We equip machining shops and sell about 30 loading cells a year. We need a heavy-duty gantry loading robot with its infeed conveyor, two fixture tables and console, to end the lifting of metal blocks by hand.

1. Load: 30 kg at the tool face, gripper included, lifted at 2 m/s². Workpieces weigh up to 5 kg; the rest is for heavier grippers later.
2. Blocks: the largest is 62 x 90 x 90 mm, the smallest 32 x 50 x 62 mm. They arrive from the customer's saw line 655 mm above the floor. Operators unload standing, at 850 to 1,050 mm.
3. Usable travel: at least 1.5 m along the conveyor, 1.4 m across it and 1.0 m vertically.
4. Pace: one block to either table every 12 s, set down within 0.5 mm of the taught place.
5. Each table holds at least three of the largest blocks in a row, pressed lengthwise and sideways with at least 1 kN.
6. An operator empties one table while the robot loads the other. Safety distances follow ISO 13855, stops IEC 60204-1 category 1, and gaps where the belt runs in stay under the 5 mm of EN 619. No block or axis may fall when power or air fails.
7. Room without the fence: 3.3 x 5.0 m of floor under a 4.8 m roof. Total mass at most 1,400 kg. Everything must pass a door 1.2 m wide.
8. Supply: 380 V three-phase with neutral, 3.7 kW, and air at 0.6 MPa. The shop is dry, with metal dust.
9. Factory cost: at most 45,000 euros a cell, without fence. Site fitters must be able to service it with hand tools and ordinary spares.

**Design reasoning**

**What the 30 kg becomes**

1. The vertical axis also lifts its own ram, about 45 kg: 21 kg of tube, 7 kg of rails, 5 kg of rack, and pads, cap and plates. At 2 m/s² it needs 75 x (9.81 + 2) = 886 N. The carriage adds about 43 kg and the bridge about 145 kg, so some 260 kg travels along the conveyor.

2. An emergency stop is harder than normal work. I set braking at 12 m/s². From 667 mm/s that takes 667² / 24,000 = 18.5 mm, so limit switches trip 25 mm before the buffers. The lift, at 500 mm/s, needs 10.4 mm and gets 15 mm. Both leave only about 9 ms for the signal to act, which is to be tested.

**Overhead, to keep the working area clear**

3. A six-axis arm would have to stand between the tables, and its base would block part of the 1.5 x 1.4 m that it must serve. A 30 kg arm would also take a large share of the 45,000 euros. A gantry on four posts leaves the floor free. Posts stand 2,060 mm apart across and 2,500 mm along.

4. Posts are 140 mm square tube with 6 mm walls, and side beams 140 x 180 mm. Normal acceleration puts 260 x 2 / 4 = 130 N on each post. Even as a free cantilever 2,090 mm high, a post then bends only 0.2 mm. Castings would need patterns that 30 cells a year don't repay; sawn tube and laser-cut plate need none.

5. Posts, beams and ties bolt together, so each passes the door. Each post head has six M12 bolts and two 10 mm dowels.

**A bridge that must not twist**

6. The ram hangs 217 mm behind the bridge's centre, so it twists the bridge as well as bending it. A 150 mm square tube with 6 mm walls sags about 0.08 mm under carriage, ram and payload at mid-span. The 160 N m of twist (75 x 9.81 x 0.217) moves the lowest fingertips another 0.1 mm. A 100 mm tube would give about 0.3 and 0.36 mm, which leaves little of the 0.5 mm allowance.

7. The ram is 70 mm steel tube with 6 mm walls. Fully lowered, its tool face hangs 1,450 mm below the middle of the lower guide blocks. Accelerating 30 kg at that face sideways at 2 m/s² bends it about 0.3 mm; a load at the fingertips, some 540 mm lower, swings more than twice as far. Aluminium of the same section would save some 14 kg but bend three times as far.

8. Carriage and tower are milled 6061-T6 plate, since the bridge and X drives carry their mass.

**One drive, used four times**

9. All axes use a 750 W servo, a 10:1 planetary gearbox and a module 2 helical rack. Only the lift's motor differs, by its brake. One drive size keeps purchases and spares few, which serves cost. The gearbox's 23 N m on a 21.2 mm pinion radius gives 23 / 0.0212 x 0.95 = 1,030 N.

| Axis | Needed at 2 m/s² | Rated |
|---|---|---|
| Along | 520 N | 2,060 N |
| Across | 236 N | 1,030 N |
| Lift | 886 N | 1,030 N |

10. The long axis has a motor on each side. A single one would push 520 N about 1.06 m off centre; over guide blocks 280 mm apart that is 2.0 kN sideways. The price is that the controller must keep two motors in step.

11. Of the servo axes only the lift can fall, so only its motor has a brake; each table's shelf has a rod lock. Holding 75 kg takes 1.56 N m at the motor; the brake gives 5 N m.

12. Profile rails with sealed blocks suit the dust: size 25 along, size 20 across and on the ram. The rear cross rail carries 886 x 270 / 106 = 2.3 kN from the ram, of which the nearer block takes 1.4 kN. Of the two long rails only the right one lies against a shoulder. The left one is set parallel to it, and the bridge's left foot has wide holes, so the two rails don't fight each other.

**Holding blocks without power**

13. The gripper is bought: two parallel jaws, opening 106 mm and closing to 46 mm, which covers all blocks held by their length. Springs and a pressure-holding valve keep the grip if air fails.

14. Each fixture has a raised shelf, two anvils, an end cylinder and two side cylinders of 63 mm bore. Each gives 0.6 x 0.9 x π x 63² / 4 = 1,683 N. The cylinders lie above the blocks' centres, so guide rods and a rail take the tilting moment. The robot sets a block 4 mm from the side anvil, whose edge has a 30° lead-in. The outer wall comes down to 1,050 - 950 = 100 mm between 60 mm posts at its ends, and the end cylinder's hoses beside it run lower still; at the other walls' 208 mm, operators would lift blocks over 1,158 mm. The end cylinder pushes the front wall outward 65 mm above the middle of that low part, with 1,683 x 0.065 = 109 N m. Even if the outer wall alone took this, the front wall would tilt by 109,000 x 780 / (3 x 69,000 x 2,083,000) = 0.0002 rad, or 0.04 mm at its top. Drawn back, the end pusher's slide stands 1,090 mm high beside 25 mm of a fourth block, which operators slide clear before they lift it.

15. Light curtains guard each table's open side. They vent only that table, and stop the robot only while the ram is on that side. ISO 13855 asks 2,000 mm/s x 0.11 s = 220 mm for the ram, which stays over 300 mm away, and 2,000 mm/s x 0.16 s = 320 mm for the clamps, which keep 390 mm. Both times are estimates.

**The belt's two ends**

16. A 290 mm belt runs on crowned 80 mm drums. A bar at the far end and a guard at the near end close the nips to under 4 mm. The bar also squares each block, and a distance sensor there halts the belt.

**Getting cables to a moving ram**

17. Cables run from the console up the right front post, across the tie and along the side beams. Energy chains carry them to the saddles, along the bridge and to the ram. The right long chain has eight lanes: six servo cables, a bus trunk and the gripper's air hose. Covered 90 mm hand holes lie along the way, and the chains' cables plug in at the beams, so a worn one is changed without rewiring the frame.

**Cooling the console without dust**

18. Plain vents would let metal dust onto live parts, and filter mats alone would choke the draught. The console's door therefore has a 24 V filter fan below and an outlet filter above, and the cable way is to be packed around its cables with sealing putty, which isn't in the model yet. I estimate 310 W of heat: 160 W from the four drives, 90 W from braking and 60 W from the rest. With 80 m³/h through both mats the air warms by 310 / (80 / 3,600 x 1,150) = 12 K, to 47 °C in a shop at 35 °C. Such drives commonly bear 50 °C, but 3 K on an estimate proves little: the chosen drive's limit must be checked, and the air measured with dusty mats.

**Making**

- Frame, bridge, ram: sawn S235 tube and laser-cut plate, welded. Beams, bridge and ram are stress-relieved before their rail and rack pads are milled, so the seats stay true.
- Saddles, carriage, tower, fixture walls: milled from flat bar or plate.
- Trays, console, operator boxes: laser-cut sheet, mostly folded.
- Conveyor sides and curtain uprights: extruded aluminium, sawn and drilled.
- Bought: guides, racks, drives, gripper, cylinders, valves, curtains, chains and control gear.

**Assembly and service**

1. Stand the posts, screw in the ties, level and anchor.
2. Bolt and dowel the side beams; fit rails, racks and blocks. Ream each rack's dowel holes once it is aligned.
3. Fit saddles and bridge, then the long axis's two drives and the chains; then carriage, tower and the cross drive. On each drive a push screw sets the mesh before four screws clamp it. The rack brushes are already on saddles, carriage and tower, as the drives cover their screws.
4. Bring in the ram from behind and shim its blocks, so that the tower's cheeks don't strain them. Then fit its cap and lower it onto its end stops, as only the lift's drive can hold it; do so again, over the free floor between the tables, before that drive ever comes off.
5. Set in the lift's drive in the same way, and fit its chain.
6. Fit gripper, tables, conveyor and console; draw in the cables and pack the console's cable way with putty; test stops and brake.
7. In service, grease the robot's blocks at six manifolds and the racks by hand. Change the console's two filter mats as they clog, and a worn rack brush once its drive is off.

**Check against the brief**

| Target | Verdict |
|---|---|
| 30 kg at 2 m/s² | Met: 886 N plus guide friction, of 1,030 N rated and 2,626 N peak |
| Workpiece 5 kg | Met: gripper and adapter leave about 19 kg |
| Blocks, heights | Block sizes and unloading met: tables 950 mm, blocks lifted out over 1,050 mm. Infeed missed: the belt runs at 655 mm, but the tail guard before it stands 663 mm high; its edge must come down, and a plate must bridge the gap to the saw line |
| Travel | Met: 1,750 x 1,550 x 1,140 mm between switches |
| 12 s | Not yet shown: about 9 s at 2 m/s² leaves 3 s for settling, which is to be timed |
| 0.5 mm | To be tested |
| Three blocks in a row | Met: four |
| 1 kN clamping | To be tested: 1,683 N a cylinder, less the friction of its guides, to be worked out first for three blocks, whose middle lies 95 mm off the side cylinder's axis |
| One table emptied while the other is loaded | Met once the site's fence stands: separate curtains and air |
| ISO 13855, category 1 stop | Stopping times to be tested |
| In-running belt gaps under 5 mm | Met: under 4 mm |
| Nothing falls | Lift brake, gripper springs and valve, and shelf rod locks provided; to be tested |
| Floor and roof | Met: 2.93 x 4.36 m; 4.28 m with the ram up |
| 1,400 kg | Missed by estimate: about 1,410 kg (frame 630, bridge 145, carriage 43, ram 45, gripper 11, tables 2 x 187, the rest 162); frame or table sections must become lighter |
| 1.2 m door | Met: a table is under 0.95 m wide with its curtain arms |
| 380 V, 3.7 kW, 0.6 MPa | Met: all axes at full speed and 2 m/s² take 947 W, the belt 85 W and the 24 V supply 240 W, so 1.3 kW before losses |
| Dust | Partly met: guides sealed, console filtered, racks brushed but open |
| 45,000 euros | Not costed; served by stock tube, one drive size and bought units; quotes and shop hours must be added up before release |
| Hand tools, ordinary spares | Met: screwed joints, catalogue units |

Trade-offs I accept: the lift has only 14% thrust in reserve, before guide friction. The lowered ram must settle before it sets a block down. At the left buffer the ram's parts pass the side beam by 19 mm, of which the buffer may take 12 mm. The open racks need regular cleaning, although a brush on both sides of each pinion sweeps loose dust from the teeth before they mesh. Dust therefore stays open: the racks need covers, or the buyer must say whether such cleaning suits the shop. A brush can be changed only with its drive off.

design.py (build123d, millimetres) builds the pieces and their assembly, and ends with product, the parts list, where each made piece names the folder of its shop programs. Its other words: bodies: what moves as one, the first standing still; joins: how the copies of a body hold; joints: a tree, each at 0 in the pose drawn; stops: copies that meet at the end of a range; couples: gears, screws, belts and cables; cables: drawn only; order: each copy with the way it comes from, and how far; show: about six seconds of the product at work; stands: false if it is held, hung or bolted down; mounted: what a wall, door or bench holds; set: formed after fitting; prop: only held or worked on; yearly: how many are made in a year; spec: the ratings, loads, sizes and flows of such a product; drives: what moves each axis; tools: tool points with their payload. Part 1 of 6:

FILE: design.py
"""Heavy-duty gantry loading robot with its conveyor, two fixture tables and console.

X (travel) runs along y on the side beams, Y (cross) along x on the bridge, Z (lift) is the ram.
"""

import math
from collections import defaultdict
from contextlib import contextmanager
from itertools import product as combinations

from build123d import *


X, Y, Z = Vector(1, 0, 0), Vector(0, 1, 0), Vector(0, 0, 1)
ON = (Align.CENTER, Align.CENTER, Align.MIN)
UNDER = (Align.CENTER, Align.CENTER, Align.MAX)


def both(v, centre=0):
    return (centre - v, centre + v)


def row(count, pitch, centre=0):
    return [centre + (k - (count - 1) / 2) * pitch for k in range(count)]


def grid(xs, ys, zs=0):
    """Every point with one of these x, y and z."""
    return list(combinations(*(v if isinstance(v, (list, tuple)) else [v] for v in (xs, ys, zs))))


def square_on(circle, z=0):
    """Four points on a bolt circle, at 45 degrees."""
    half = circle / 2 * math.cos(math.radians(45))
    return grid(both(half), both(half), z)


# ---- Screws: ISO 261 pitches, ISO 273 clearance holes, ISO 4762, ISO 7380 and ISO 10642 heads.
# Those on the robot go in with medium thread locker; push screws and levelling bolts have lock nuts.
PITCH = {3: 0.5, 4: 0.7, 5: 0.8, 6: 1, 8: 1.25, 10: 1.5, 12: 1.75, 14: 1.5, 16: 2, 22: 1, 25: 1.5}  # M14, M22 and M25 are fine
CLEAR = {3: 3.4, 4: 4.5, 5: 5.5, 6: 6.6, 8: 9, 10: 11, 12: 13.5, 16: 18, 22: 22.5}
CAP_HEAD = {3: (5.5, 2.5), 4: (7, 3), 5: (8.5, 4), 6: (10, 5), 8: (13, 6), 10: (16, 8)}
BUTTON_HEAD = {4: (7.6, 2.2, 2.5), 5: (9.5, 2.75, 3), 8: (14, 4.4, 5)}
FLAT_HEAD = {4: (8.96, 2.5), 6: (13.44, 4)}
HEXAGON = {6: (10, 4, 5.2), 8: (13, 5.3, 6.8), 12: (18, 7.5, 10.8), 14: (21, 8.8, 7), 16: (24, 10, 14.8)}  # across flats, head, nut
COUNTERBORE = {5: 10, 6: 11, 8: 15, 10: 18}
SUNK = {5: 5.5, 6: 6.5, 8: 8.5, 10: 10.5}
CLINCH_HOLE, STANDOFF_HOLE, STANDOFF_L, RIVET_HOLE, RIVET_HEAD = 6.4, 7.1, 12, 9, 1

X_RANGE, Y_RANGE, Z_RANGE, JAW_STROKE = (-1360, 440), (-875, 725), (-650, 520), 30

# ---- Frame
SPAN_X, SPAN_Y, BEAM_TOP = 2060, 2500, 2270
POST, WALL, CORNER, SHEET = 140, 6, 9, 2
FOOT, FOOT_T = 320, 20
ANCHORS, JACKS = grid(both(130), both(130)), grid(both(75), both(130))  # the site's M16 floor anchors, and levelling bolts
FOOT_EARTH = (-130, 65)
HEAD, HEAD_T = 224, 16
HEAD_BOLTS, HEAD_DOWELS = grid(both(92), row(3, 92)), grid(both(92), 25)
GUSSET_T, GUSSET_OFF = 10, 46
BEAM_H, BEAM_L, CAP_T = 180, 2670, 5
BEAM_Z = BEAM_TOP - BEAM_H
POST_TOP = BEAM_Z - 2 * HEAD_T
TIE, TIE_WALL, TIE_Z = 100, 4, 1630
TIE_PLATE, TIE_PAD_T, TIE_FLANGE_T, TIE_BOLTS = (120, 220), 12, 10, grid(both(40), both(85))
TIE_L = SPAN_X - POST - 2 * (TIE_PAD_T + TIE_FLANGE_T)
WAY, SMALL_WAY = 50, 25  # cable ways
INLET_Z, OUTLET_Y, OUTLET_Z = 260, 330, BEAM_H / 2  # where cables enter the post and leave the beam
HAND_HOLE, HAND_HOLES_Z, HAND_COVER, HAND_SCREWS = 90, (410, TIE_Z), 110, grid(both(45), both(45))  # at each corner of a cable way
PLUG_BOX_D, SOCKETS = 70, (44, 28, 10)  # the chains' cables and hose plug in at the beam's outlet

# ---- Profile rail guides, sizes 25 and 20 with square blocks (ISO 12090-1)
GUIDE = {
    25: dict(rail_w=23, rail_h=22, screw=6, head_z=13, high=40, gap=5.5, block_w=48, steel=58, long=84, holes=(35, 35)),
    20: dict(rail_w=20, rail_h=17.5, screw=5, head_z=9, high=30, gap=4.6, block_w=44, steel=50, long=77, holes=(36, 32)),
}
RAIL_PITCH, RAIL_END, BLOCK_THREAD = 60, 20, 8
X_RAIL_L, Y_RAIL_L, Z_RAIL_L = 2220, 1960, 1660  # at the buffers, the X and Y blocks have at least 28 of rail to spare
PAD_T, Z_PAD_T, SHOULDER_W, SHOULDER_H, PAD_LAND = 10, 4, 4, 2, 1  # rail pads with a datum shoulder
PAD_STOCK = 4  # is milled off each pad once its weldment is stress-relieved and straightened to 1 mm
GREASE, GREASE_SCREWS, GREASE_PORTS, GREASE_WAY = (52, 32, 16), grid(both(20), 7), both(7), 13  # a manifold for the two blocks of each rail
NIPPLE_L, NIPPLE_DROP = 10, 6

# ---- Helical racks and pinions, module 2, 19 deg 31 min 42 s
MODULE, TEETH, HELIX, PRESSURE, BACKLASH = 2, 20, 19.528, 20, 0.14
TOOTH_PITCH = 20 / 3
PINION_R = TEETH * TOOTH_PITCH / (2 * math.pi)
RACK, RACK_HOLE_Y, RACK_PITCH, RACK_HEAD_Z = 24, 14, 125, 17
X_RACK_L, Y_RACK_L, Z_RACK_L = 2000, 1750, 1250
RACK_PAD_W, RACK_PAD_Y = 20, 15
X_RACK_PAD_T, Y_RACK_PAD_T, Z_RACK_PAD_T = 24, 14, 12
DEG_PER_MM = 360 / (TEETH * TOOTH_PITCH)

# ---- Drive: z = 0 is the gearbox's flange face, the rack lies toward +y
RATIO, MOTOR_NM, MOTOR_PEAK_NM, MOTOR_RPM, GEARBOX_NM, MESH_EFFICIENCY = 10, 2.4, 7.2, 3000, 23, 0.95
GEAR_FLANGE, GEAR_FLANGE_T, GEAR_SPIGOT, GEAR_SPIGOT_L, GEAR_CIRCLE = 76, 12, 70, 18, 85
GEAR_NECK, GEAR_RING, RING_Z, ADAPTER_Z, MOTOR_Z = 66, 72, 40, 118, 136
SHAFT, SHOULDER_Z, SHAFT_END_Z, KEY, KEY_L, KEY_Z = 22, -25, -65, 6, 32, -45  # DIN 6885 key
MESH_Z, PINION_FACE, PINION_END_Z, END_WASHER_T = -54, 26, -67, 4
MOTOR, MOTOR_FLANGE_T, MOTOR_SPIGOT, MOTOR_CIRCLE, MOTOR_SHAFT, MOTOR_SHAFT_L = 80, 8, 70, 90, 19, 35  # 80 mm servo flange
HUB_SCREW = (14.5, 5, 124)  # across the slit of the gearbox's clamping hub
MOTOR_L, BRAKE_MOTOR_L, BRAKE_MOTOR_D = 86, 150, 116
PLUG_Z = {"power": 38, "encoder": 70}
DRIVE_PLATE, DRIVE_PLATE_T, DRIVE_SLOTS, PINION_WAY = (110, 78), 20, grid(both(48), both(28)), 56
ADJUSTER, ADJUSTER_Y, ADJUSTER_SCREWS, PUSH_L = (42, 14, 20), -50, both(14), 25
BRUSH, BRUSHES_X = (14, 18, 30), both(39)  # they sweep the rack on both sides of the pinion

# ---- Stops
STOP_BASE, STOP_UPRIGHT, STOP_T, STOP_SCREWS = (114, 19), (60, 67), 25, grid(both(45), 0)
STOP_PAD_T = 8  # lower than the rail seats, so that their cutters run out over it
BUFFER_D, BUFFER_L, BUFFER_STUD, BUFFER_Z = 40, 30, 16, 47  # 30 J each; the limit switches stop X and Y before them
STOP_REACH = BUFFER_L + STOP_T / 2
# Two shock absorbers of 20 J at each end of Z; ram and payload at full speed bring 23 J with their fall through the stroke
ABSORBER, ABSORBER_L, ABSORBER_NOSE, ABSORBER_CAP, ABSORBER_STROKE = 14, 67, 18, 10, 12

# ---- X axis
X_RAIL_X, X_RAIL_Y0, X_DRIVE = 982, -1285, (1034, 145)
SADDLE_X, SADDLE_Y, SADDLE_T, X_BLOCKS_Y = (950, 1095), (85, 475), 20, (145, 425)
SADDLE_Z = BEAM_TOP + PAD_T + GUIDE[25]["high"]
SADDLE_TOP = SADDLE_Z + SADDLE_T

# ---- Bridge and Y axis
BRIDGE, BRIDGE_L, BRIDGE_Y = 150, 2100, 355
BRIDGE_FOOT, BRIDGE_FOOT_T, BRIDGE_FOOT_X = (125, 240), 20, 1012.5
FOOT_SCREWS, FOOT_DOWELS = grid(both(40), both(103)), grid(0, both(103))
BRIDGE_Z = SADDLE_TOP + BRIDGE_FOOT_T
BRIDGE_TOP = BRIDGE_Z + BRIDGE
Y_RAIL_X, Y_RAIL_OFF, Y_RACK_X, Y_RACK_OFF = 0, 53, 95, 7

# ---- Carriage and tower; x from the ram's axis, y from the bridge's
RAM_X, RAM_Y = 22, 217
CARRIAGE_X, CARRIAGE_Y, CARRIAGE_T, Y_BLOCKS_X, Y_DRIVE_X = (-105, 245), (-89, 140), 20, (-60, 105), 187
CARRIAGE_Z = BRIDGE_TOP + PAD_T + GUIDE[20]["high"]
CARRIAGE_TOP = CARRIAGE_Z + CARRIAGE_T
CABLE_SLOT, CABLE_SLOT_X = (90, 46), 150
APRON_H, APRON_T, APRON_SCREWS_X, Y_FLAGS_X = 56, 15, row(3, 140, 70), (-12, 98)
BASE_W, BASE_Y, BASE_T = 210, (-70, 140), 35
BASE_SCREWS, BASE_DOWELS = grid(both(94), (-55, 0, 110)), grid(both(94), 52)
TOWER_Z = CARRIAGE_TOP + BASE_T
CHEEK_T, CHEEK_H, CHEEK_STEP, CHEEK_TOP_Y, CHEEK_BACK, CHEEK_SCREWS_Y = 15, 525, 422, (100, 148), 252, (-40, 30, 100)
FACE_T, FACE_SCREWS_Z = 16, (35, 145, 255, 365, 513)
Z_BLOCKS_Z, Z_DRIVE_Z, Z_RACK_OFF = (55, 370), 445, 1
Y_GREASE_AT, Z_GREASE_AT, Z_GREASE_WAY_Z = (-30, 38), (35, 85), 10  # on the base, mirrored for the other rail
Y_GREASE_WAYS = grid(sum(Y_BLOCKS_X) / 2, both(Y_RAIL_OFF))

# ---- Ram; z from its lower end
RAM, RAM_Z, RAM_L, PLUG_T = 70, 1876, 1845, 16
RAM_SEAT, SHIM_T = RAM / 2 + Z_PAD_T, 1  # the shims are picked from 0.8 to 1.2, so that the cheeks don't strain the blocks
CHEEK_X = RAM_SEAT + GUIDE[20]["high"] + SHIM_T
Z_RAIL_Z, Z_RACK_Z, RAM_WAY_Z = RAM_L - Z_RAIL_L / 2, 1220, 1815
RAM_CAP, RAM_CAP_T, CAP_SCREWS, BUFFER_X = 174, 25, grid(both(20), both(20)), 76
RAM_TOP = RAM_Z + RAM_L + PLUG_T
STEM_D, STEM_L = 20, RAM_TOP + Z_RANGE[0] - ABSORBER_STROKE - TOWER_Z - CHEEK_STEP
RISE_STOP, RISE_SCREWS_Y, RISE_TIP = (51, 44, 25), both(14), 24
RISE_STOP_Z = TOWER_Z - Z_RANGE[1] - RISE_TIP - RISE_STOP[2] / 2 - RAM_Z
Z_RACK_Y = RAM_Y - RAM / 2 - Z_RACK_PAD_T
FACE_Y = Z_RACK_Y - RACK / 2 + MESH_Z + DRIVE_PLATE_T

# ---- Tool
TOOL, TOOL_T, TOOL_SCREWS, TOOL_DOWELS = 120, 16, grid(both(47), both(47)), grid(both(47), 0)
ADAPTER_T, ADAPTER_L, ADAPTER_WALL, ADAPTER_WAY_Z, VALVE_Z = 12, 325, 4, 240, 130
GRIPPER, GRIPPER_BORE, GRIPPER_SCREWS, GRIPPER_PLATE = (80, 220, 70), 40, grid(both(28), both(55)), (80, 140)
HOLDING_VALVE, HOLDING_VALVE_Y = (30, 30, 20), 90
JAW, JAW_Y, JAW_SCREWS_Z, JAW_SLIDE = (30, 24, 36), 76, (-11, -27), (-40, 30)
FINGER, FINGER_TIP, FINGER_L, PAD, PAD_Z = (30, 20), 10, 120, (30, 3, 32), 5  # the pads open to 106 and close to 46
VALVE, VALVE_SCREWS = (26, 90, 22), grid(0, both(20))

# ---- Energy chains and trays
CHAIN = dict(w=54, h=35, inner_w=40, inner_h=25, link=46, end=40, screws=both(12))
SMALL_CHAIN = dict(w=28, h=23, inner_w=20, inner_h=16, link=30, end=30, screws=both(5))
CHAIN_FOOT, CHAIN_HOLE, CHAIN_PLAY = 0.2, 15, 2  # under the links; an end bracket's holes; each side, in the tray
CHAIN_TAIL, CHAIN_LYING = 15, 184  # the bend's straight ends: the free one, and four links that lie in a level tray
X_CHAIN_X, X_CHAIN_FIXED, X_CHAIN_MOVING, X_CHAIN_LOOP = 1150, 130, 420, -320
X_TRAY, X_TRAY_Y = (CHAIN["w"] + 2 * (CHAIN_PLAY + SHEET), 30), (-1120, 400)
ARM, ARM_T, ARM_X, ARMS_Y = (130, 50), 8, 1125, (-1090, X_CHAIN_FIXED - CHAIN_HOLE, 370)
CHAIN_PLATE, CHAIN_PLATE_T, CHAIN_PLATE_X, CHAIN_PLATE_SCREWS = (106, 50), 6, 1130, grid(-44, both(15))
Y_CHAIN_Y, Y_CHAIN_FIXED, Y_CHAIN_MOVING, Y_CHAIN_LOOP = BRIDGE / 2 + X_TRAY[0] / 2, 170, 70, -430
Y_TRAY, Y_TRAY_L = (X_TRAY[0], 45, 25), 1860
Z_CHAIN_R, Z_CHAIN_FIXED, Z_CHAIN_MOVING, Z_CHAIN_LOOP = 48, 2990, 3640, 2680
Z_TRAY, Z_TRAY_L = (SMALL_CHAIN["w"] + 2 * (CHAIN_PLAY + SHEET), 20), 680
Z_BRACKET_T, Z_BRACKET_H, Z_BRACKET_SCREWS_Y = 6, 44, (160, 180)
Z_CHAIN_BACK = RAM_Y + RAM / 2 + 2 * (CHAIN_FOOT + Z_CHAIN_R) + SMALL_CHAIN["h"]

# ---- Switches
# A limit switch trips 25 (Z: 15) before its buffer touches, and a quick stop from full speed takes no more.
SWITCH, SWITCH_L, SWITCH_SCREWS, SWITCH_GAP, SWITCH_SUNK, SWITCH_RECESS = 18, 36, both(5.25), 3, 3.5, 1
STRIP, STRIP_SCREWS, STRIP_SEATS = (140, 18, 8), grid(both(63), 0), (-45, -20)
STRIP_DROP, LEAD_WAY, LEAD_DROP = 36, 20, 50
X_FLAG_Y, X_FLAG_W, X_FLAG_TAB, X_FLAG_SCREWS_X = 217, 50, 24, (960, 976)
X_STRIPS_Y = (X_FLAG_Y + X_RANGE[0] + 45, X_FLAG_Y + X_RANGE[1] - 45)
Y_STRIPS_X = (-810, 880)
# The ram comes close to the left beam, so that side's strip stands on top of it, and its switches sense the saddle's underside
TOP_STRIP, TOP_LEAD_X, SPACER_D, SPACER_L = (-10, SADDLE_Y[1] + X_RANGE[1] - 70), -45, 10, 20  # from the beam's middle
Y_FLAG, Y_FLAG_SCREWS_Z = (30, 62), (-12, -26)
TAB, TAB_T, TAB_SCREWS, TAB_SEAT = (both(13), (-30, 16)), 6, grid(both(7), -22), 8  # y from the cheek's upper edge
TAB_STEP, TAB_RELIEF = ABSORBER_STROKE - RISE_TIP, 3
HUB, HUB_SCREWS = (90, 30, 18), grid(both(38), 0)  # sensor hubs
BRIDGE_HUB_X, BRIDGE_HUB_Z, TOWER_HUB = 860, 110, (170, 200)

# ---- Operator boxes
BRACKET_Z, BRACKET, BRACKET_T, BRACKET_TAPER = 1205, (340, 120, 112), 3, (90, 45)
BRACKET_PLATE, BRACKET_PLATE_T, BRACKET_SCREWS = (130, 120), 8, grid(both(40), both(38))
BOX_X, BOX_Y, BOX_W, BOX_D, BOX_H, BOX_TOP, BOX_LIP = 1315, -1330, 300, 215, 280, 70, 28
BOX_SCREWS, COVER_SCREWS_X, COVER_SCREW_EDGE, BOX_BUTTONS_X = grid(both(100), both(20)), both(90), 16, row(3, 80)

# ---- Console
CONSOLE_AT, CONSOLE_D, CONSOLE_L, CONSOLE_H, CONSOLE_TOP, CONSOLE_SLOPE = (610, -2365, 0), 420, 566, 900, 68, 27
CONSOLE_LIP = CONSOLE_H - (CONSOLE_D - CONSOLE_TOP) * math.tan(math.radians(CONSOLE_SLOPE))
FRONT_H, DOOR, DOOR_Z, DOOR_SCREWS = 690, (520, 630), 355, grid(both(248), row(3, 290))
VENT, VENT_HOLE, VENTS_Y, FAN_L, FILTER_L = 204, 177, both(185), 80, 20  # the filter fan below, its outlet above
GEAR_PLATE, GEAR_PLATE_T, GEAR_PLATE_SCREWS = (460, 560), 4, grid(both(220), both(270))
CONSOLE_FLOOR_T, CONSOLE_ANCHORS, CONSOLE_EARTH = 3, grid(both(150), both(220)), (290, 200)  # for the site's M10 anchors
ISOLATOR, ISOLATOR_AT, ISOLATOR_SCREWS, ISOLATOR_WAY, HANDLE_T = (65, 65, 50), (330, 560), grid(both(24), both(24)), 13, 6
LIGHT_AT, LIGHT_D, LIGHT_POLE, LIGHT_TIER = (38, 235), 36, 165, 37
PANEL, PANEL_AT, PANEL_SCREWS = (200, 150, 16), (-120, 150), grid(both(80), both(55))
CONSOLE_BUTTONS = [(150, 250), (150, 150), (90, 150), (210, 150)]  # along the console, down its slope
CONSOLE_WAY, CONSOLE_WAY_D, MAINS_WAY, MAINS_CABLE = (300, 45), 60, (120, 45), 14
UNITS = {  # on the gear plate: width, height, depth, places
    "Servo drive": (50, 160, 170, [(x, 150) for x in row(4, 70, -80)]),
    "Motion controller": (110, 100, 80, [(140, 170)]),
    "Power supply": (60, 120, 110, [(170, -20)]),
    "Safety relay": (45, 100, 115, [(104, -20)]),
    "Circuit protector": (36, 90, 80, [(50, -20)]),
    "Motor starter": (45, 90, 95, [(-20, -20)]),
    "Braking resistor": (40, 140, 20, [(-170, -120)]),
    "Contactor": (45, 80, 90, [(-10, -180), (-70, -180)]),
    "Line filter": (50, 110, 70, [(70, -180)]),
    "Main breaker": (72, 85, 75, [(160, -180)]),
}
UNIT_TAB, PLATE_EARTH = 8, (210, -110)

# ---- Fixture tables; x from a table's middle, y from its front
TABLES_X, TABLE_Y, TABLE_W, TABLE_D, TABLE_H, TOP_T = both(735, -30), -780, 740, 1200, 950, 12
LEG, LEG_WALL, LEG_FOOT, LEG_FOOT_T, TABLE_RAIL_H, LOW_RAIL_Z = 50, 3, 120, 8, 90, 305
LEG_ANCHORS = grid(both(43), both(43))  # for the site's M10 anchors
LEG_TOP = TABLE_H - TOP_T - RIVET_HEAD  # the plates bear on the heads of rivet nuts
TOP_RAIL_Z = LEG_TOP - TABLE_RAIL_H / 2
LEG_X = (TABLE_W - LEG) / 2
FRONT_TOP_D, FRONT_TOP_SCREWS_Y, REAR_TOP_Y, REAR_TOP_SCREWS_Y = 330, (80, 300), (980, 1120), (1005, 1095)
DUCT_D, DUCT_H, SIDE_DUCT_H, DUCT_SCREWS, SIDE_DUCT_SCREWS = 50, 85, 50, both(200), both(110)
SIDE_DUCT_L = TOP_RAIL_Z - LOW_RAIL_Z - TABLE_RAIL_H - 2 * DUCT_H
SIDE_DUCT_Z = (TOP_RAIL_Z + LOW_RAIL_Z) / 2
FIXTURE_W, FIXTURE_Y, FIXTURE_H, FIXTURE_T = 440, (130, 1080), 208, 25
FIXTURE_MID, SIDE_WALL_L = sum(FIXTURE_Y) / 2, FIXTURE_Y[1] - FIXTURE_Y[0] - 2 * FIXTURE_T
SILL_H, SILL_POST = 100, 60  # operators lift the workpieces out over the outer wall, between the posts at its ends
WALL_SCREWS_X, CORNER_SCREWS_Z, CLAMP_Z, SIDE_CLAMPS_Y = both(150), (35, 173), 115, (420, 660)
TOOLING_HOLES = grid(both(115), CORNER_SCREWS_Z)
CYLINDER, CYLINDER_BASE, CYLINDER_SCREWS, ROD = 75, 121, grid(both(28.25), both(28.25)), 20  # ISO 15552, bore 63
END_STROKE, SIDE_STROKE, SHELF_STROKE, END_ROD_OUT, SIDE_ROD_OUT = 500, 70, 400, 75, 114
CYLINDER_FLANGE, CYLINDER_FLANGE_T, CYLINDER_FLANGE_CIRCLE, ROD_WAY = 170, 40, 140, 46
PORT_H, CYLINDER_SWITCH, LOCK, LIFT_SWITCH_Y = 16, (12, 18, 30), (90, 90, 50), 43
# The clamps push a row of workpieces on the raised shelf against two anvils, and close to 30 across
ANVIL_Z, ANVIL_X, ANVIL_Y, ANVIL_SCREWS_Z, LEAD_IN, LEAD_IN_ANGLE = (4, 96), 14, 700, (45, 75), 8, 30
END_ANVIL_L = FIXTURE_W / 2 - FIXTURE_T + ANVIL_X
NEST_Y, NEST_GAP, NEST_EYE_Z = 320, 4, 14  # the robot sets a workpiece down this far from the front and from the side anvil
# The cylinders' axes lie above the workpieces, so guides take each pusher's moment (150 N m at most)
SIDE_PUSHER, SIDE_PUSHER_T = ((-205, 28), both(93)), 20  # about its cylinder's axis, which lies at the end where the row begins
GUIDE_ROD, GUIDE_ROD_L, GUIDE_RODS = 25, 160, grid(0, both(66))
BUSH_D, BUSH_L, BUSH_FLANGE, BUSH_FLANGE_T, BUSH_SCREWS = 35, 80, 46, 8, both(17)
END_PUSHER_W, END_PUSHER_T, END_PUSHER_Z, TOE, ARCH_Z = 24, 20, (3, 140), (46, 19), (68, 100)
SLIDE_L, SLIDE_T, SLIDE_Z, SLIDE_SCREWS_Z, SLIDE_BLOCKS = 180, 20, (30, 140), (80, 128), both(50)
SLIDE_RAIL_L, SLIDE_RAIL_Z = 880, 52
SLIDE_X = ANVIL_X + FIXTURE_T + GUIDE[20]["high"]
END_PUSHER_Y = FIXTURE_Y[0] - CYLINDER_FLANGE_T + END_ROD_OUT + END_PUSHER_T  # its face, drawn back
SHELF, SHELF_T, SHELF_Y, SHELF_Z, SHELF_SCREWS = (185, 490), 15, 455, 535, grid(both(40), both(100))
SHELF_SLOT, SHELF_SLOTS = (60, 10), grid(68, row(5, 90))
LIFT_PLATE_D, LIFT_PLATE_SCREWS_Y, LIFT_SCREWS, LIFT_RODS_Y = 400, both(170, SHELF_Y), grid(both(55), both(150)), both(120)
LIFT_PLATE_Z = LOW_RAIL_Z + TABLE_RAIL_H / 2 + RIVET_HEAD
AIR_PANEL, AIR_PANEL_T, AIR_PANEL_AT = (380, 220), 3, (170, 180)
MANIFOLD_AT, REGULATOR_AT, AIR_SCREWS = (-105, -35), (75, -35), grid(both(35), 0)
STATIONS, CLAMP_STATIONS, STATION, CHECK_PLATE_T = row(6, 24), 3, (20, 100, 32), 18  # a check plate lies under each clamp's valve
DUMP, DUMP_AT, DUMP_SCREWS, SHUT_OFF_L = (30, 100, 55), (0, -65), grid(0, both(30)), 40

# ---- Light curtains across each table's open side
CURTAIN, CURTAIN_Z, CURTAIN_L, CURTAIN_WINDOW, CURTAIN_SCREWS_Z = 36, 520, 1140, 14, (1000, 1600)
UPRIGHT, UPRIGHT_L, UPRIGHT_SLOT, UPRIGHTS_X, PORTAL_BAR_T = 30, 725, 8, (1148, 1220), 20
CURTAIN_ARM, CURTAIN_ARM_X = (40, 25), (1020, UPRIGHTS_X[1] + UPRIGHT / 2)

# ---- Conveyor; y from its far end
CONVEYOR_AT, CONVEYOR_L, BELT_Z, BELT_W, BELT_T = (-50, -660, 0), 2240, 655, 290, 2
DRUM, DRUM_L, CROWN = 80, 300, 0.5
SIDE_X, SIDE_W, SIDE_H = 152, 20, 100
AXLE, AXLE_FLATS, AXLE_STUB, AXLE_BORE = 20, 15, 12, 9
DRUM_Z = BELT_Z - BELT_T - DRUM / 2
DRUM_MOTOR_Y, IDLER_Y = -50, 75 - CONVEYOR_L  # the motor pulls the loaded run
TORQUE_PLATE, TORQUE_PLATE_T, TORQUE_SCREWS = (both(40), (-34, 20)), 6, grid(both(28), -22)
BED_Y, BED_H, BED_SCREWS_Y = (-2090, -100), 56, (-240, -650, -1120, -1590, -2070)
STANDS_Y, STAND, STAND_WALL, STAND_HEAD_L, STAND_DROP, STAND_SCREWS = (-860, -1900), 40, 3, 290, 22, both(110)
STAND_X = SIDE_X + SIDE_W + STAND / 2
END_STOP_H, END_STOP_T = 155, 12
# Guards at both drums leave gaps under the 5 mm of EN 619. The nip bar also squares each workpiece where the fingers have room
NIP_BAR, NIP_GAP, NIP_SCREWS_X = (DRUM_L, 45, 10), 3, row(3, 120)
NIP_Z = DRUM / 2 + BELT_T + NIP_GAP
TAIL_GUARD_L, TAIL_GUARD_T, TAIL_EAR = 150, 3, 30
# Two distance sensors look across the belt. The one at the nip bar halts it and tells the robot where across it the workpiece lies;
# the other times the gaps, and with less than 30 behind a workpiece the robot waits and calls the operator.
SENSOR, SENSOR_SCREWS, SENSOR_EYE = (44, 20, 24), grid(both(17), 0), 7
SENSORS_Y, SENSOR_Z, SENSOR_PLATE_T, SENSOR_PLATE_SCREWS = (-55, -170), 67, 8, grid((-185, -125), -STAND_DROP)
TAKE_UP, TAKE_UP_BAR, TAKE_UP_Y, STUD_L, STUD_IN = 25, 20, (-28, 12), 110, 16  # the idler moves 25 each way, 1.1% of the belt
TAKE_UP_X, CONVEYOR_EARTH = SIDE_X + SIDE_W + TAKE_UP_BAR / 2, (IDLER_Y + 60, -STAND_DROP)
BLOCKS = {"Workpiece": ((62, 90, 90), [(0, y) for y in row(3, 130, -830)]), "Copper workpiece": ((32, 50, 62), [(0, -1160)]),
          "Small workpiece": ((40, 60, 56), [(0, -1690)])}
COPPER_SLOT = (16, 10)


# ======== Features that many pieces share ========

def facing(point, out):
    """A place at the point whose z looks out of the face."""
    return Plane(origin=point, z_dir=out).location


def drill(points, out, d, depth):
    with Locations(*[facing(p, out) for p in points]):
        Cylinder(d / 2, depth, align=UNDER, mode=Mode.SUBTRACT)


def tap(points, out, m, depth):
    """A blind thread over its deeper core hole."""
    drill(points, out, m, depth)
    drill(points, out, round(m - PITCH[m], 1) if m != 8 else 6.8, depth + 3 * PITCH[m])


def counterbore(points, out, m, through):
    drill(points, out, CLEAR[m], through)
    drill(points, out, COUNTERBORE[m], SUNK[m])


def at_z(points, z):
    return [(p[0], p[1], z) for p in points]


def slab(xs, ys, thickness, corner=0):
    """A rectangle between two x and two y, raised from z = 0."""
    with BuildSketch() as outline:
        with Locations((sum(xs) / 2, sum(ys) / 2)):
            Rectangle(abs(xs[1] - xs[0]), abs(ys[1] - ys[0]))
        if corner:
            fillet(outline.vertices(), corner)
    extrude(outline.sketch, thickness)


def plate(w, d, thickness, corner=0):
    slab(both(w / 2), both(d / 2), thickness, corner)


def shaped(points, thickness, plane=Plane.XY, mode=Mode.ADD):
    """A polygon on the plane, raised along its normal."""
    with BuildSketch(plane) as outline:
        Polygon(*points, align=None)
    extrude(outline.sketch, thickness, dir=plane.z_dir, mode=mode)


def tube(w, h, wall, length, plane=Plane.XY):
    """Cold-formed hollow section (EN 10219) along the plane's normal."""
    with BuildSketch(plane) as section:
        RectangleRounded(w, h, 1.5 * wall)
        RectangleRounded(w - 2 * wall, h - 2 * wall, 0.5 * wall, mode=Mode.SUBTRACT)
    extrude(section.sketch, length)


def along_x(length, z=0):
    return Plane((-length / 2, 0, z), x_dir=Y, z_dir=X)


def along_y(length, z=0):
    return Plane((0, length / 2, z), x_dir=X, z_dir=-Y)


def folded(path, t, length, plane):
    """Sheet folded along its outer face's path, which turns left; the inside radius is one thickness."""
    outer = [Vector(p) for p in path]
    normals = [Z.cross(b - a).normalized() for a, b in zip(outer, outer[1:])]
    mitres = [normals[0], *((a + b) / (1 + a.dot(b)) for a, b in zip(normals, normals[1:])), normals[-1]]
    inner = [p + n * t for p, n in zip(outer, mitres)]
    with BuildSketch(plane) as section:
        Polygon(*outer, *reversed(inner), align=None)
        for corners, radius in ((inner, t), (outer, 2 * t)):
            fillet([v for v in section.vertices() if any((Vector(v) - c).length < 1e-4 for c in corners[1:-1])], radius)
    extrude(section.sketch, length, dir=plane.z_dir)


def turned(profile, mode=Mode.ADD):
    """A profile of (radius, z) revolved about z."""
    with BuildSketch(Plane.XZ) as section:
        Polygon(*profile, align=None)
    revolve(section.sketch, Axis.Z, mode=mode)


def rod(d, z0, z1, points=((0, 0),), mode=Mode.ADD):
    with Locations(*[(p[0], p[1], min(z0, z1)) for p in points]):
        Cylinder(d / 2, abs(z1 - z0), align=ON, mode=mode)


def block(xs, ys, zs, mode=Mode.ADD):
    with Locations((sum(xs) / 2, sum(ys) / 2, sum(zs) / 2)):
        Box(abs(xs[1] - xs[0]), abs(ys[1] - ys[0]), abs(zs[1] - zs[0]), mode=mode)


def bevelled(side, bevel, z0, z1):
    """A square prism with cut corners."""
    with BuildSketch(Plane.XY.offset(z0)) as outline:
        Rectangle(side, side)
        chamfer(outline.vertices(), bevel)
    extrude(outline.sketch, z1 - z0)


def hexagon(flats, z0, z1, mode=Mode.ADD):
    with BuildSketch(Plane.XY.offset(z0)) as outline:
        RegularPolygon(flats / 2, 6, major_radius=False)
    extrude(outline.sketch, z1 - z0, mode=mode)


def rail_holes(length):
    return row(round((length - 2 * RAIL_END) / RAIL_PITCH) + 1, RAIL_PITCH)


def rack_holes(length):
    return row(round(length / RACK_PITCH), RACK_PITCH)


def rack_dowels(length):
    return both(length / 2 - RACK_PITCH / 4)


def block_holes(size, x=0, y=0, z=0):
    along, across = GUIDE[size]["holes"]
    return grid(both(along / 2, x), both(across / 2, y), z)


def spots(place, points):
    """Points of another piece, as they lie when it stands at the place."""
    return [tuple((place * Pos(*p)).position) for p in points]


def drive_seat(place, thickness, adjuster=True):
    """The pinion's way and the threads for a drive plate, whose seat is z = 0 of the place."""
    out = Plane(place).z_dir
    drill(spots(place, [(0, 0, 0)]), out, PINION_WAY, thickness)
    drill(spots(place, DRIVE_SLOTS + (grid(ADJUSTER_SCREWS, ADJUSTER_Y) if adjuster else [])), out, 6, thickness)
    counterbore(spots(place, grid(BRUSHES_X, 0)), out, 5, thickness)  # for the rack brushes


def strip_seat(place):
    """Threads for a switch strip and the way for its leads, in a tube's wall."""
    out = Plane(place).z_dir
    drill(spots(place, STRIP_SCREWS), out, 5, WALL)
    drill(lead_way(place), out, LEAD_WAY, WALL)


def stop_screws(places):
    return [point for place in places for point in spots(place, STOP_SCREWS)]


def hand_hole(place):
    """In a tube's wall, with the threads for its cover."""
    out = Plane(place).z_dir
    drill([place.position], out, HAND_HOLE, WALL)
    drill(spots(place, HAND_SCREWS), out, 5, WALL)


def on_top(place):
    return Plane(place).z_dir == Z


def lead_way(place):
    x, y, z = spots(place, [(sum(STRIP_SEATS) / 2, 0, 0)])[0]
    return [(TOP_LEAD_X, y, z) if on_top(place) else (x, y, z - LEAD_DROP)]


# ======== Frame ========

def make_foot_plate():
    with BuildPart() as p:
        plate(FOOT, FOOT, FOOT_T, 15)
        drill(at_z(ANCHORS, FOOT_T), Z, CLEAR[16], FOOT_T)
        drill(at_z(JACKS, FOOT_T), Z, 16, FOOT_T)
        drill([(*FOOT_EARTH, FOOT_T)], Z, 6, FOOT_T)
        drill([(0, 0, FOOT_T)], Z, WAY, FOOT_T)
    return p.part


def make_foot_gusset():
    with BuildPart() as p:
        shaped([(10, 0), (80, 0), (80, 15), (15, 150), (0, 150), (0, 10)], GUSSET_T)
    return p.part


def make_head_gusset():
    with BuildPart() as p:
        shaped([(0, -10), (0, -265), (14, -265), (38, -25), (38, 0), (10, 0)], GUSSET_T)
    return p.part


def make_rear_post():
    with BuildPart() as p:
        tube(POST, POST, WALL, POST_TOP - FOOT_T)
    return p.part


POST_HAND_HOLES = [Plane((-POST / 2, 0, z - FOOT_T), x_dir=Y, z_dir=-X).location for z in HAND_HOLES_Z]


def make_front_post():
    """+x looks into the frame. Cables rise inside it."""
    middle = BRACKET_Z - BRACKET[2] / 2 - FOOT_T
    with BuildPart() as p:
        tube(POST, POST, WALL, POST_TOP - FOOT_T)
        drill([(POST / 2, 0, TIE_Z - FOOT_T)], X, WAY, WALL)
        drill([(-POST / 2, 0, INLET_Z - FOOT_T)], -X, WAY, WALL)
        drill([(-POST / 2, 0, middle)], -X, SMALL_WAY, WALL)
        drill([(-POST / 2, y, middle + z) for y, z, _ in BRACKET_SCREWS], -X, 6, WALL)
        for place in POST_HAND_HOLES:
            hand_hole(place)
    return p.part


def make_hand_cover():
    with BuildPart() as p:
        plate(HAND_COVER, HAND_COVER, SHEET, 6)
        drill(at_z(HAND_SCREWS, SHEET), Z, CLEAR[5], SHEET)
    return p.part


def make_head_plate():
    """One on each post and one under the beam above it; their faces at z = HEAD_T are milled, and meet."""
    with BuildPart() as p:
        plate(HEAD, HEAD, HEAD_T, 8)
        drill(at_z(HEAD_BOLTS, HEAD_T), Z, CLEAR[12], HEAD_T)
        drill(at_z(HEAD_DOWELS, HEAD_T), Z, 10, HEAD_T)
        drill([(0, 0, HEAD_T)], Z, WAY + 20, HEAD_T)
    return p.part


def tie_plate(thickness, hole):
    with BuildPart() as p:
        plate(*TIE_PLATE, thickness, 6)
        drill(at_z(TIE_BOLTS, thickness), Z, hole, thickness)
        drill([(0, 0, thickness)], Z, WAY + 10, thickness)
    return p.part


def make_tie_pad():
    return tie_plate(TIE_PAD_T, 10)


def make_tie_flange():
    return tie_plate(TIE_FLANGE_T, CLEAR[10])


def make_tie():
    with BuildPart() as p:
        tube(TIE, TIE, TIE_WALL, TIE_L, along_x(TIE_L))
    return p.part


def x_strips(side):
    """The switch strips on the left beam's top and the right beam's inner face, from the middle of its underside."""
    if side < 0:
        return [Plane((*TOP_STRIP, BEAM_H), x_dir=-Y, z_dir=Z).location]
    return [Plane((-POST / 2, y, BEAM_H - STRIP_DROP), x_dir=along, z_dir=-X).location for y, along in zip(X_STRIPS_Y, (Y, -Y))]


def beam_hand_holes(side):
    """Over the front post, and the outlet."""
    return [Plane((side * POST / 2, y, OUTLET_Z), x_dir=-Y, z_dir=side * X).location for y in (-SPAN_Y / 2, OUTLET_Y)]


X_STOPS = [Location((0, y + travel + end * STOP_REACH, BEAM_H), (0, 0, 90 + 90 * end)) for y, travel, end in zip(SADDLE_Y, X_RANGE, both(1))]


def side_beam(side):
    with BuildPart() as p:
        tube(POST, BEAM_H, WALL, BEAM_L, along_y(BEAM_L, BEAM_H / 2))
        drill([(0, -SPAN_Y / 2, 0)], -Z, WAY, WALL)
        for place in beam_hand_holes(side):
            hand_hole(place)
        for place in x_strips(side):
            strip_seat(place)
        drill(stop_screws(X_STOPS), Z, 10, WALL)  # tapped as one with the pad
    return p.part


def make_left_beam():
    return side_beam(-1)


def make_right_beam():
    return side_beam(1)


def make_beam_cap():
    with BuildPart() as p:
        plate(POST, BEAM_H, CAP_T, CORNER)
    return p.part


def rail_pad(size, length, thickness=PAD_T):
    """The rail lies on y = 0, against the shoulder on +y."""
    half = GUIDE[size]["rail_w"] / 2
    with BuildPart() as p:
        slab(both(length / 2), (-half - PAD_LAND, half + SHOULDER_W), thickness + SHOULDER_H)
        block(both(length / 2), (-half - PAD_LAND, half), (thickness, thickness + SHOULDER_H), Mode.SUBTRACT)
        drill(grid(rail_holes(length), 0, thickness), Z, GUIDE[size]["screw"], thickness)
    return p.part


def make_x_rail_pad():
    return rail_pad(25, X_RAIL_L)


def make_y_rail_pad():
    return rail_pad(20, Y_RAIL_L)


def make_z_rail_pad():
    return rail_pad(20, Z_RAIL_L, Z_PAD_T)


def make_free_rail_pad():
    """The right X rail is the datum. The left one has no shoulder, and is screwed down as the bridge runs along it."""
    with BuildPart() as p:
        plate(X_RAIL_L, GUIDE[25]["rail_w"] + 2 * PAD_LAND, PAD_T)
        drill(grid(rail_holes(X_RAIL_L), 0, PAD_T), Z, GUIDE[25]["screw"], PAD_T)
    return p.part


def rack_pad(length, thickness):
    """y = 0 is the rack's pitch line."""
    with BuildPart() as p:
        slab(both(length / 2), both(RACK_PAD_W / 2, RACK_PAD_Y), thickness)
        drill(grid(rack_holes(length), RACK_HOLE_Y, thickness), Z, 6, thickness)
        drill(grid(rack_dowels(length), RACK_HOLE_Y, thickness), Z, 6, thickness)
    return p.part


def make_x_rack_pad():
    return rack_pad(X_RACK_L, X_RACK_PAD_T)


def make_y_rack_pad():
    return rack_pad(Y_RACK_L, Y_RACK_PAD_T)


def make_z_rack_pad():
    return rack_pad(Z_RACK_L, Z_RACK_PAD_T)


def make_stop_pad():
    with BuildPart() as p:
        plate(STOP_BASE[0] + 6, STOP_T, STOP_PAD_T)
        drill(at_z(STOP_SCREWS, STOP_PAD_T), Z, 10, STOP_PAD_T)
    return p.part


def make_end_stop():
    """y is its height; its buffer looks toward +z."""
    (base, low), (upright, high) = STOP_BASE, STOP_UPRIGHT
    with BuildPart() as p:
        half = [(base / 2, 0), (base / 2, low), (upright / 2, low), (upright / 2, high)]
        shaped(half + [(-x, y) for x, y in reversed(half)], STOP_T)
        fillet([e for e in p.edges().filter_by(Axis.Z) if abs(abs(e.center().X) - upright / 2) < 0.1], 6)
        drill([(x, low, STOP_T / 2) for x, _, _ in STOP_SCREWS], Y, CLEAR[10], low)
        tap([(0, BUFFER_Z, STOP_T)], Z, 8, BUFFER_STUD + 2)
    return p.part


def make_tray_arm():
    with BuildPart() as p:
        plate(*ARM, ARM_T, 5)
        drill(grid([X_CHAIN_X - ARM_X + v for v in CHAIN["screws"]], 0, ARM_T), Z, 6, ARM_T)
    return p.part


def make_x_tray():
    w, h = X_TRAY
    with BuildPart() as p:
        folded([(-w / 2, h), (-w / 2, 0), (w / 2, 0), (w / 2, h)], SHEET, X_TRAY_Y[1] - X_TRAY_Y[0], along_y(2 * X_TRAY_Y[1]))
        drill(grid(CHAIN["screws"], ARMS_Y, SHEET), Z, CLEAR[6], SHEET)
    return p.part


# ======== Bridge ========

def x_drive_place(side, z):
    return Plane((side * X_DRIVE[0], X_DRIVE[1], z), x_dir=-side * Y, z_dir=Z).location


def x_grease_place(side, z):
    """On the saddle's inner edge, whose top is at z."""
    return Plane((side * SADDLE_X[0], sum(X_BLOCKS_Y) / 2, z - SADDLE_T / 2 - GREASE_SCREWS[0][1]), x_dir=-side * Y, z_dir=-side * X).location


def saddle(side):
    """Its origin is the middle of the bridge's foot."""
    home = Pos(-side * BRIDGE_FOOT_X, -BRIDGE_Y, SADDLE_T)
    with BuildPart() as p:
        slab([side * (x - BRIDGE_FOOT_X) for x in SADDLE_X], [y - BRIDGE_Y for y in SADDLE_Y], SADDLE_T)
        counterbore(spots(home, [h for y in X_BLOCKS_Y for h in block_holes(25, side * X_RAIL_X, y)]), Z, 6, SADDLE_T)
        drive_seat(home * x_drive_place(side, 0), SADDLE_T)
        drill(at_z(FOOT_SCREWS, SADDLE_T), Z, 10, SADDLE_T)
        if side > 0:
            drill(at_z(FOOT_DOWELS, SADDLE_T), Z, 8, SADDLE_T)
            tap(spots(home, grid(X_FLAG_SCREWS_X, X_FLAG_Y)), Z, 4, 10)
        tap(spots(home * x_grease_place(side, 0), GREASE_SCREWS), -side * X, 4, 11)
        drill(spots(home * chain_plate_place(side, 0), CHAIN_PLATE_SCREWS), Z, 6, SADDLE_T)
    return p.part


def make_left_saddle():
    return saddle(-1)


def make_right_saddle():
    return saddle(1)


def chain_plate_place(side, z):
    return Location((side * CHAIN_PLATE_X, X_CHAIN_MOVING - CHAIN_HOLE, z), (0, 0, 90 - 90 * side))


def make_chain_plate():
    with BuildPart() as p:
        plate(*CHAIN_PLATE, CHAIN_PLATE_T, 5)
        drill(at_z(CHAIN_PLATE_SCREWS, CHAIN_PLATE_T), Z, CLEAR[6], CHAIN_PLATE_T)
        drill(grid([X_CHAIN_X - CHAIN_PLATE_X + v for v in CHAIN["screws"]], 0, CHAIN_PLATE_T), Z, 6, CHAIN_PLATE_T)
    return p.part


def make_x_flag():
    """Hangs from the right saddle in front of the switches; x from the beam's inner face, outward."""
    face = SPAN_X / 2 - POST / 2
    inside = -(STRIP[2] + SWITCH + SWITCH_GAP + SHEET)
    with BuildPart() as p:
        folded([(26, SHEET), (inside, SHEET), (inside, BEAM_TOP - STRIP_DROP - 12 - SADDLE_TOP)], SHEET, X_FLAG_W, along_y(X_FLAG_W))
        for side in both(1):
            block((SADDLE_X[0] - face - 4, 26), (side * X_FLAG_TAB / 2, side * X_FLAG_W / 2), (0, SHEET), Mode.SUBTRACT)
        with BuildSketch():
            with Locations(*grid([x - face for x in X_FLAG_SCREWS_X], 0)):
                SlotCenterToCenter(4, CLEAR[4])  # they set the gap to the switches
        extrude(amount=SHEET, mode=Mode.SUBTRACT)
    return p.part


def y_strips():
    return [Plane((x, -BRIDGE / 2, BRIDGE - STRIP_DROP + 8), x_dir=X, z_dir=-Y).location for x in Y_STRIPS_X]


BRIDGE_HUB = Plane((BRIDGE_HUB_X, BRIDGE / 2, BRIDGE_HUB_Z), x_dir=X, z_dir=Y).location
Y_STOPS = [Location((RAM_X + x + travel + end * STOP_REACH, 0, BRIDGE), (0, 0, 90 * end)) for x, travel, end in zip(CARRIAGE_X, Y_RANGE, both(1))]


def make_bridge_beam():
    with BuildPart() as p:
        tube(BRIDGE, BRIDGE, WALL, BRIDGE_L, along_x(BRIDGE_L, BRIDGE / 2))
        for place in y_strips():
            strip_seat(place)
        drill(spots(BRIDGE_HUB, HUB_SCREWS), Y, 4, WALL)
        drill(spots(BRIDGE_HUB, [(-HUB[0], 0, 0)]), Y, SMALL_WAY, WALL)
        drill(stop_screws(Y_STOPS), Z, 10, WALL)  # tapped as one with the pad
    return p.part


def make_bridge_cap():
    with BuildPart() as p:
        plate(BRIDGE, BRIDGE, CAP_T, CORNER)
    return p.part


def make_bridge_foot():
    with BuildPart() as p:
        plate(*BRIDGE_FOOT, BRIDGE_FOOT_T, 6)
        drill(at_z(FOOT_SCREWS, BRIDGE_FOOT_T), Z, CLEAR[10], BRIDGE_FOOT_T)
        drill(at_z(FOOT_DOWELS, BRIDGE_FOOT_T), Z, 8, BRIDGE_FOOT_T)
    return p.part


def make_floating_foot():
    """The left foot has wide holes and no dowels: it is clamped where the rails' gauge puts it, within 1.75 each way."""
    with BuildPart() as p:
        plate(*BRIDGE_FOOT, BRIDGE_FOOT_T, 6)
        drill(at_z(FOOT_SCREWS, BRIDGE_FOOT_T), Z, CLEAR[12], BRIDGE_FOOT_T)
    return p.part


def make_y_tray():
    """y = 0 is the bridge's rear face."""
    w, back, lip = Y_TRAY
    with BuildPart() as p:
        folded([(0, back), (0, 0), (w, 0), (w, lip)], SHEET, Y_TRAY_L, along_x(Y_TRAY_L))
        drill(grid(Y_CHAIN_FIXED - CHAIN_HOLE, [Y_CHAIN_Y - BRIDGE / 2 + v for v in CHAIN["screws"]], SHEET), Z, CLEAR[6], SHEET)
    return p.part


def make_switch_strip():
    length, width, thickness = STRIP
    with BuildPart() as p:
        plate(length, width, thickness)
        drill(at_z(STRIP_SCREWS, thickness), Z, CLEAR[5], thickness)
        drill(grid([x + v for x in STRIP_SEATS for v in SWITCH_SCREWS], 0, thickness), Z, 3, thickness)
    return p.part


# ======== Carriage and tower ========

Y_DRIVE_SEAT = Pos(Y_DRIVE_X, Y_RACK_OFF - PINION_R, CARRIAGE_T)
Z_DRIVE_SEAT = Plane((Z_RACK_OFF - PINION_R, 0, Z_DRIVE_Z), x_dir=-Z, z_dir=-Y).location
Y_CHAIN_SCREWS = grid(Y_CHAIN_MOVING - CHAIN_HOLE, [Y_CHAIN_Y + v for v in CHAIN["screws"]], CARRIAGE_T)
Y_BLOCK_SCREWS = [h for x, y, _ in grid(Y_BLOCKS_X, both(Y_RAIL_OFF)) for h in block_holes(20, x, y, CARRIAGE_T)]


def make_carriage_plate():
    with BuildPart() as p:
        slab(CARRIAGE_X, CARRIAGE_Y, CARRIAGE_T, 3)
        counterbore(Y_BLOCK_SCREWS, Z, 5, CARRIAGE_T)
        drill(Y_CHAIN_SCREWS, Z, 6, CARRIAGE_T)
        drive_seat(Y_DRIVE_SEAT, CARRIAGE_T)
        drill(at_z(BASE_SCREWS, CARRIAGE_T), Z, 8, CARRIAGE_T)
        drill(at_z(BASE_DOWELS, CARRIAGE_T), Z, 8, CARRIAGE_T)
        drill(at_z(Y_GREASE_WAYS, CARRIAGE_T), Z, GREASE_WAY, CARRIAGE_T)
        tap(grid(APRON_SCREWS_X, CARRIAGE_Y[0], CARRIAGE_T / 2), -Y, 5, 12)
        with BuildSketch():
            with Locations((CABLE_SLOT_X, Y_CHAIN_Y)):
                RectangleRounded(*CABLE_SLOT, 12)
        extrude(amount=CARRIAGE_T, mode=Mode.SUBTRACT)
    return p.part


def make_apron():
    """Shields the front blocks and carries the flags. y = 0 is its upper edge, z its thickness."""
    with BuildPart() as p:
        slab(CARRIAGE_X, (-APRON_H, 0), APRON_T, 2)
        counterbore(grid(APRON_SCREWS_X, -CARRIAGE_T / 2, APRON_T), Z, 5, APRON_T)
        drill(grid(Y_FLAGS_X, [z - CARRIAGE_T for z in Y_FLAG_SCREWS_Z], APRON_T), Z, 4, APRON_T)
    return p.part

def make_y_flag():
    with BuildPart() as p:
        slab(both(Y_FLAG[0] / 2), (-Y_FLAG[1] - 5, -5), SHEET, 2)
        drill(grid(0, Y_FLAG_SCREWS_Z, SHEET), Z, CLEAR[4], SHEET)
    return p.part


CHEEK_SCREWS = grid(both(CHEEK_X + CHEEK_T / 2), CHEEK_SCREWS_Y)
Y_GREASE = {side: Location((Y_GREASE_AT[0], side * Y_GREASE_AT[1], 0), (0, 0, -90)) for side in both(1)}
Z_GREASE = {side: Pos(side * Z_GREASE_AT[0], Z_GREASE_AT[1], 0) for side in both(1)}


def make_tower_base():
    with BuildPart() as p:
        slab(both(BASE_W / 2), BASE_Y, BASE_T, 3)
        counterbore(at_z(BASE_SCREWS, BASE_T), Z, 8, BASE_T)
        drill(at_z(BASE_DOWELS, BASE_T), Z, 8, BASE_T)
        counterbore(CHEEK_SCREWS, -Z, 8, BASE_T)
        drill(at_z(Y_GREASE_WAYS, BASE_T), Z, GREASE_WAY, BASE_T)
        tap([h for place in (*Y_GREASE.values(), *Z_GREASE.values()) for h in spots(place, at_z(GREASE_SCREWS, BASE_T))], Z, 4, 11)
    return p.part


def z_block_screws(x):
    return [(x, y, z) for centre in Z_BLOCKS_Z for z, y, _ in block_holes(20, centre, RAM_Y)]


TOWER_HUB_AT = Plane((CHEEK_T, *TOWER_HUB), x_dir=Z, z_dir=X).location
Z_BRACKETS_Z = (105, Z_CHAIN_FIXED - CHAIN_HOLE - TOWER_Z)
Z_TABS = [Plane((CHEEK_T, RAM_Y, z), x_dir=looks * Y, z_dir=X).location for z, looks in zip((TAB_STEP, CHEEK_STEP), both(1))]


def cheek(side):
    """x = 0 is the inner face; the guide blocks and the tower's face are screwed to it."""
    out, x = side * X, side * CHEEK_T
    with BuildPart() as p:
        shaped([(BASE_Y[0], 0), (CHEEK_BACK, 0), (CHEEK_BACK, CHEEK_STEP), (CHEEK_TOP_Y[1], CHEEK_STEP), (CHEEK_TOP_Y[1], CHEEK_H),
                (CHEEK_TOP_Y[0], CHEEK_H), (BASE_Y[0], 25)], CHEEK_T, Plane.YZ.offset(min(x, 0)))
        fillet(p.edges().filter_by(Axis.X).sort_by_distance((0, CHEEK_TOP_Y[1], CHEEK_STEP))[0], 12)
        counterbore(z_block_screws(x), out, 5, CHEEK_T)
        counterbore(grid(x, FACE_Y + FACE_T / 2, FACE_SCREWS_Z), out, 6, CHEEK_T)
        tap(grid(x / 2, CHEEK_SCREWS_Y), -Z, 8, 20)
        if side < 0:
            drill([(x, FACE_Y - DRIVE_PLATE_T / 2, Z_DRIVE_Z)], out, 6, CHEEK_T)  # the Z drive's push screw
        else:
            drill([h for place in Z_TABS for h in spots(place, TAB_SCREWS)], out, 4, CHEEK_T)
            drill(grid(x, Z_BRACKET_SCREWS_Y, Z_BRACKETS_Z), out, 5, CHEEK_T)
            drill(spots(TOWER_HUB_AT, HUB_SCREWS), out, 4, CHEEK_T)
    return p.part


def make_left_cheek():
    return cheek(-1)


def make_right_cheek():
    return cheek(1)


def make_tower_face():
    with BuildPart() as p:
        block(both(CHEEK_X), (0, FACE_T), (0, CHEEK_H))
        drive_seat(Z_DRIVE_SEAT, FACE_T, adjuster=False)
        drill(grid(both(Z_GREASE_AT[0]), 0, Z_GREASE_WAY_Z), -Y, GREASE_WAY, FACE_T)
        for side in both(1):
            tap(grid(side * CHEEK_X, FACE_T / 2, FACE_SCREWS_Z), side * X, 6, 13)
    return p.part


def make_block_shim():
    with BuildPart() as p:
        plate(GUIDE[20]["steel"], GUIDE[20]["block_w"], SHIM_T, 2)
        drill(block_holes(20, z=SHIM_T), Z, CLEAR[5], SHIM_T)
    return p.part


def make_switch_tab():
    """Holds a Z switch beyond the cheek's edge; the stem or the rise stop passes its relief."""
    with BuildPart() as p:
        slab(*TAB, TAB_T)
        block(TAB[0], (TAB_STEP, TAB[1][1]), (0, TAB_RELIEF), Mode.SUBTRACT)
        drill(at_z(TAB_SCREWS, TAB_T), Z, CLEAR[4], TAB_T)
        drill(grid(SWITCH_SCREWS, TAB_SEAT, TAB_T), Z, 3, TAB_T)
    return p.part


def make_z_chain_bracket():
    """x from the ram's axis, y from the bridge's."""
    x, y = CHEEK_X + CHEEK_T + Z_BRACKET_T, Z_CHAIN_BACK + SHEET + Z_BRACKET_T
    with BuildPart() as p:
        folded([(x, Z_BRACKET_SCREWS_Y[0] - 10), (x, y), (-SMALL_CHAIN["w"] / 2, y)], Z_BRACKET_T, Z_BRACKET_H, Plane.XY.offset(-Z_BRACKET_H / 2))
        drill(grid(x, Z_BRACKET_SCREWS_Y), X, CLEAR[5], Z_BRACKET_T)
        drill(grid(SMALL_CHAIN["screws"], y), Y, 4, Z_BRACKET_T)
    return p.part


def make_z_tray():
    """y = 0 is its back, z = 0 the height of its screws."""
    w, h = Z_TRAY
    with BuildPart() as p:
        folded([(w / 2, -h), (w / 2, 0), (-w / 2, 0), (-w / 2, -h)], SHEET, Z_TRAY_L, Plane.XY.offset(Z_BRACKET_H / 2 - Z_TRAY_L))
        drill(grid(SMALL_CHAIN["screws"], 0), Y, CLEAR[4], SHEET)
    return p.part


def make_drive_plate():
    """Centres a gearbox; its slots set the mesh."""
    with BuildPart() as p:
        plate(*DRIVE_PLATE, DRIVE_PLATE_T, 4)
        drill([(0, 0, DRIVE_PLATE_T)], Z, GEAR_SPIGOT, DRIVE_PLATE_T)  # H7
        chamfer(p.edges().filter_by(GeomType.CIRCLE).group_by(Axis.Z)[-1].sort_by(SortBy.RADIUS)[-1], 0.5)
        counterbore(square_on(GEAR_CIRCLE), -Z, 6, DRIVE_PLATE_T)
        with BuildSketch():
            with Locations(*DRIVE_SLOTS):
                SlotCenterToCenter(3, CLEAR[6], rotation=90)
        extrude(amount=DRIVE_PLATE_T, mode=Mode.SUBTRACT)
    return p.part


def make_adjuster():
    length, width, high = ADJUSTER
    with BuildPart() as p:
        plate(length, width, high, 2)
        drill(grid(ADJUSTER_SCREWS, 0, high), Z, CLEAR[6], high)
        drill([(0, -width / 2, high / 2)], -Y, 6, width)
    return p.part


def make_end_washer():
    with BuildPart() as p:
        turned([(CLEAR[8] / 2, 0), (14.5, 0), (15, 0.5), (15, END_WASHER_T), (CLEAR[8] / 2, END_WASHER_T)])
    return p.part


# ======== Ram and tool ========

Z_CHAIN_SCREWS = grid(SMALL_CHAIN["screws"], RAM / 2, Z_CHAIN_MOVING - CHAIN_HOLE - RAM_Z)


def make_ram():
    with BuildPart() as p:
        tube(RAM, RAM, WALL, RAM_L)
        for side in both(1):
            drill(grid(side * RAM / 2, 0, [Z_RAIL_Z + z for z in rail_holes(Z_RAIL_L)]), side * X, 5, WALL)  # tapped as one with the pad
            drill(grid(side * RAM / 2, RISE_SCREWS_Y, RISE_STOP_Z), side * X, 6, WALL)
        drill(Z_CHAIN_SCREWS, Y, 4, WALL)
        drill([(0, RAM / 2, RAM_WAY_Z)], Y, SMALL_WAY, WALL)
    return p.part


def make_ram_plug():
    with BuildPart() as p:
        plate(RAM - 2, RAM - 2, PLUG_T, CORNER)
        drill(at_z(CAP_SCREWS, PLUG_T), Z, 8, PLUG_T)
    return p.part
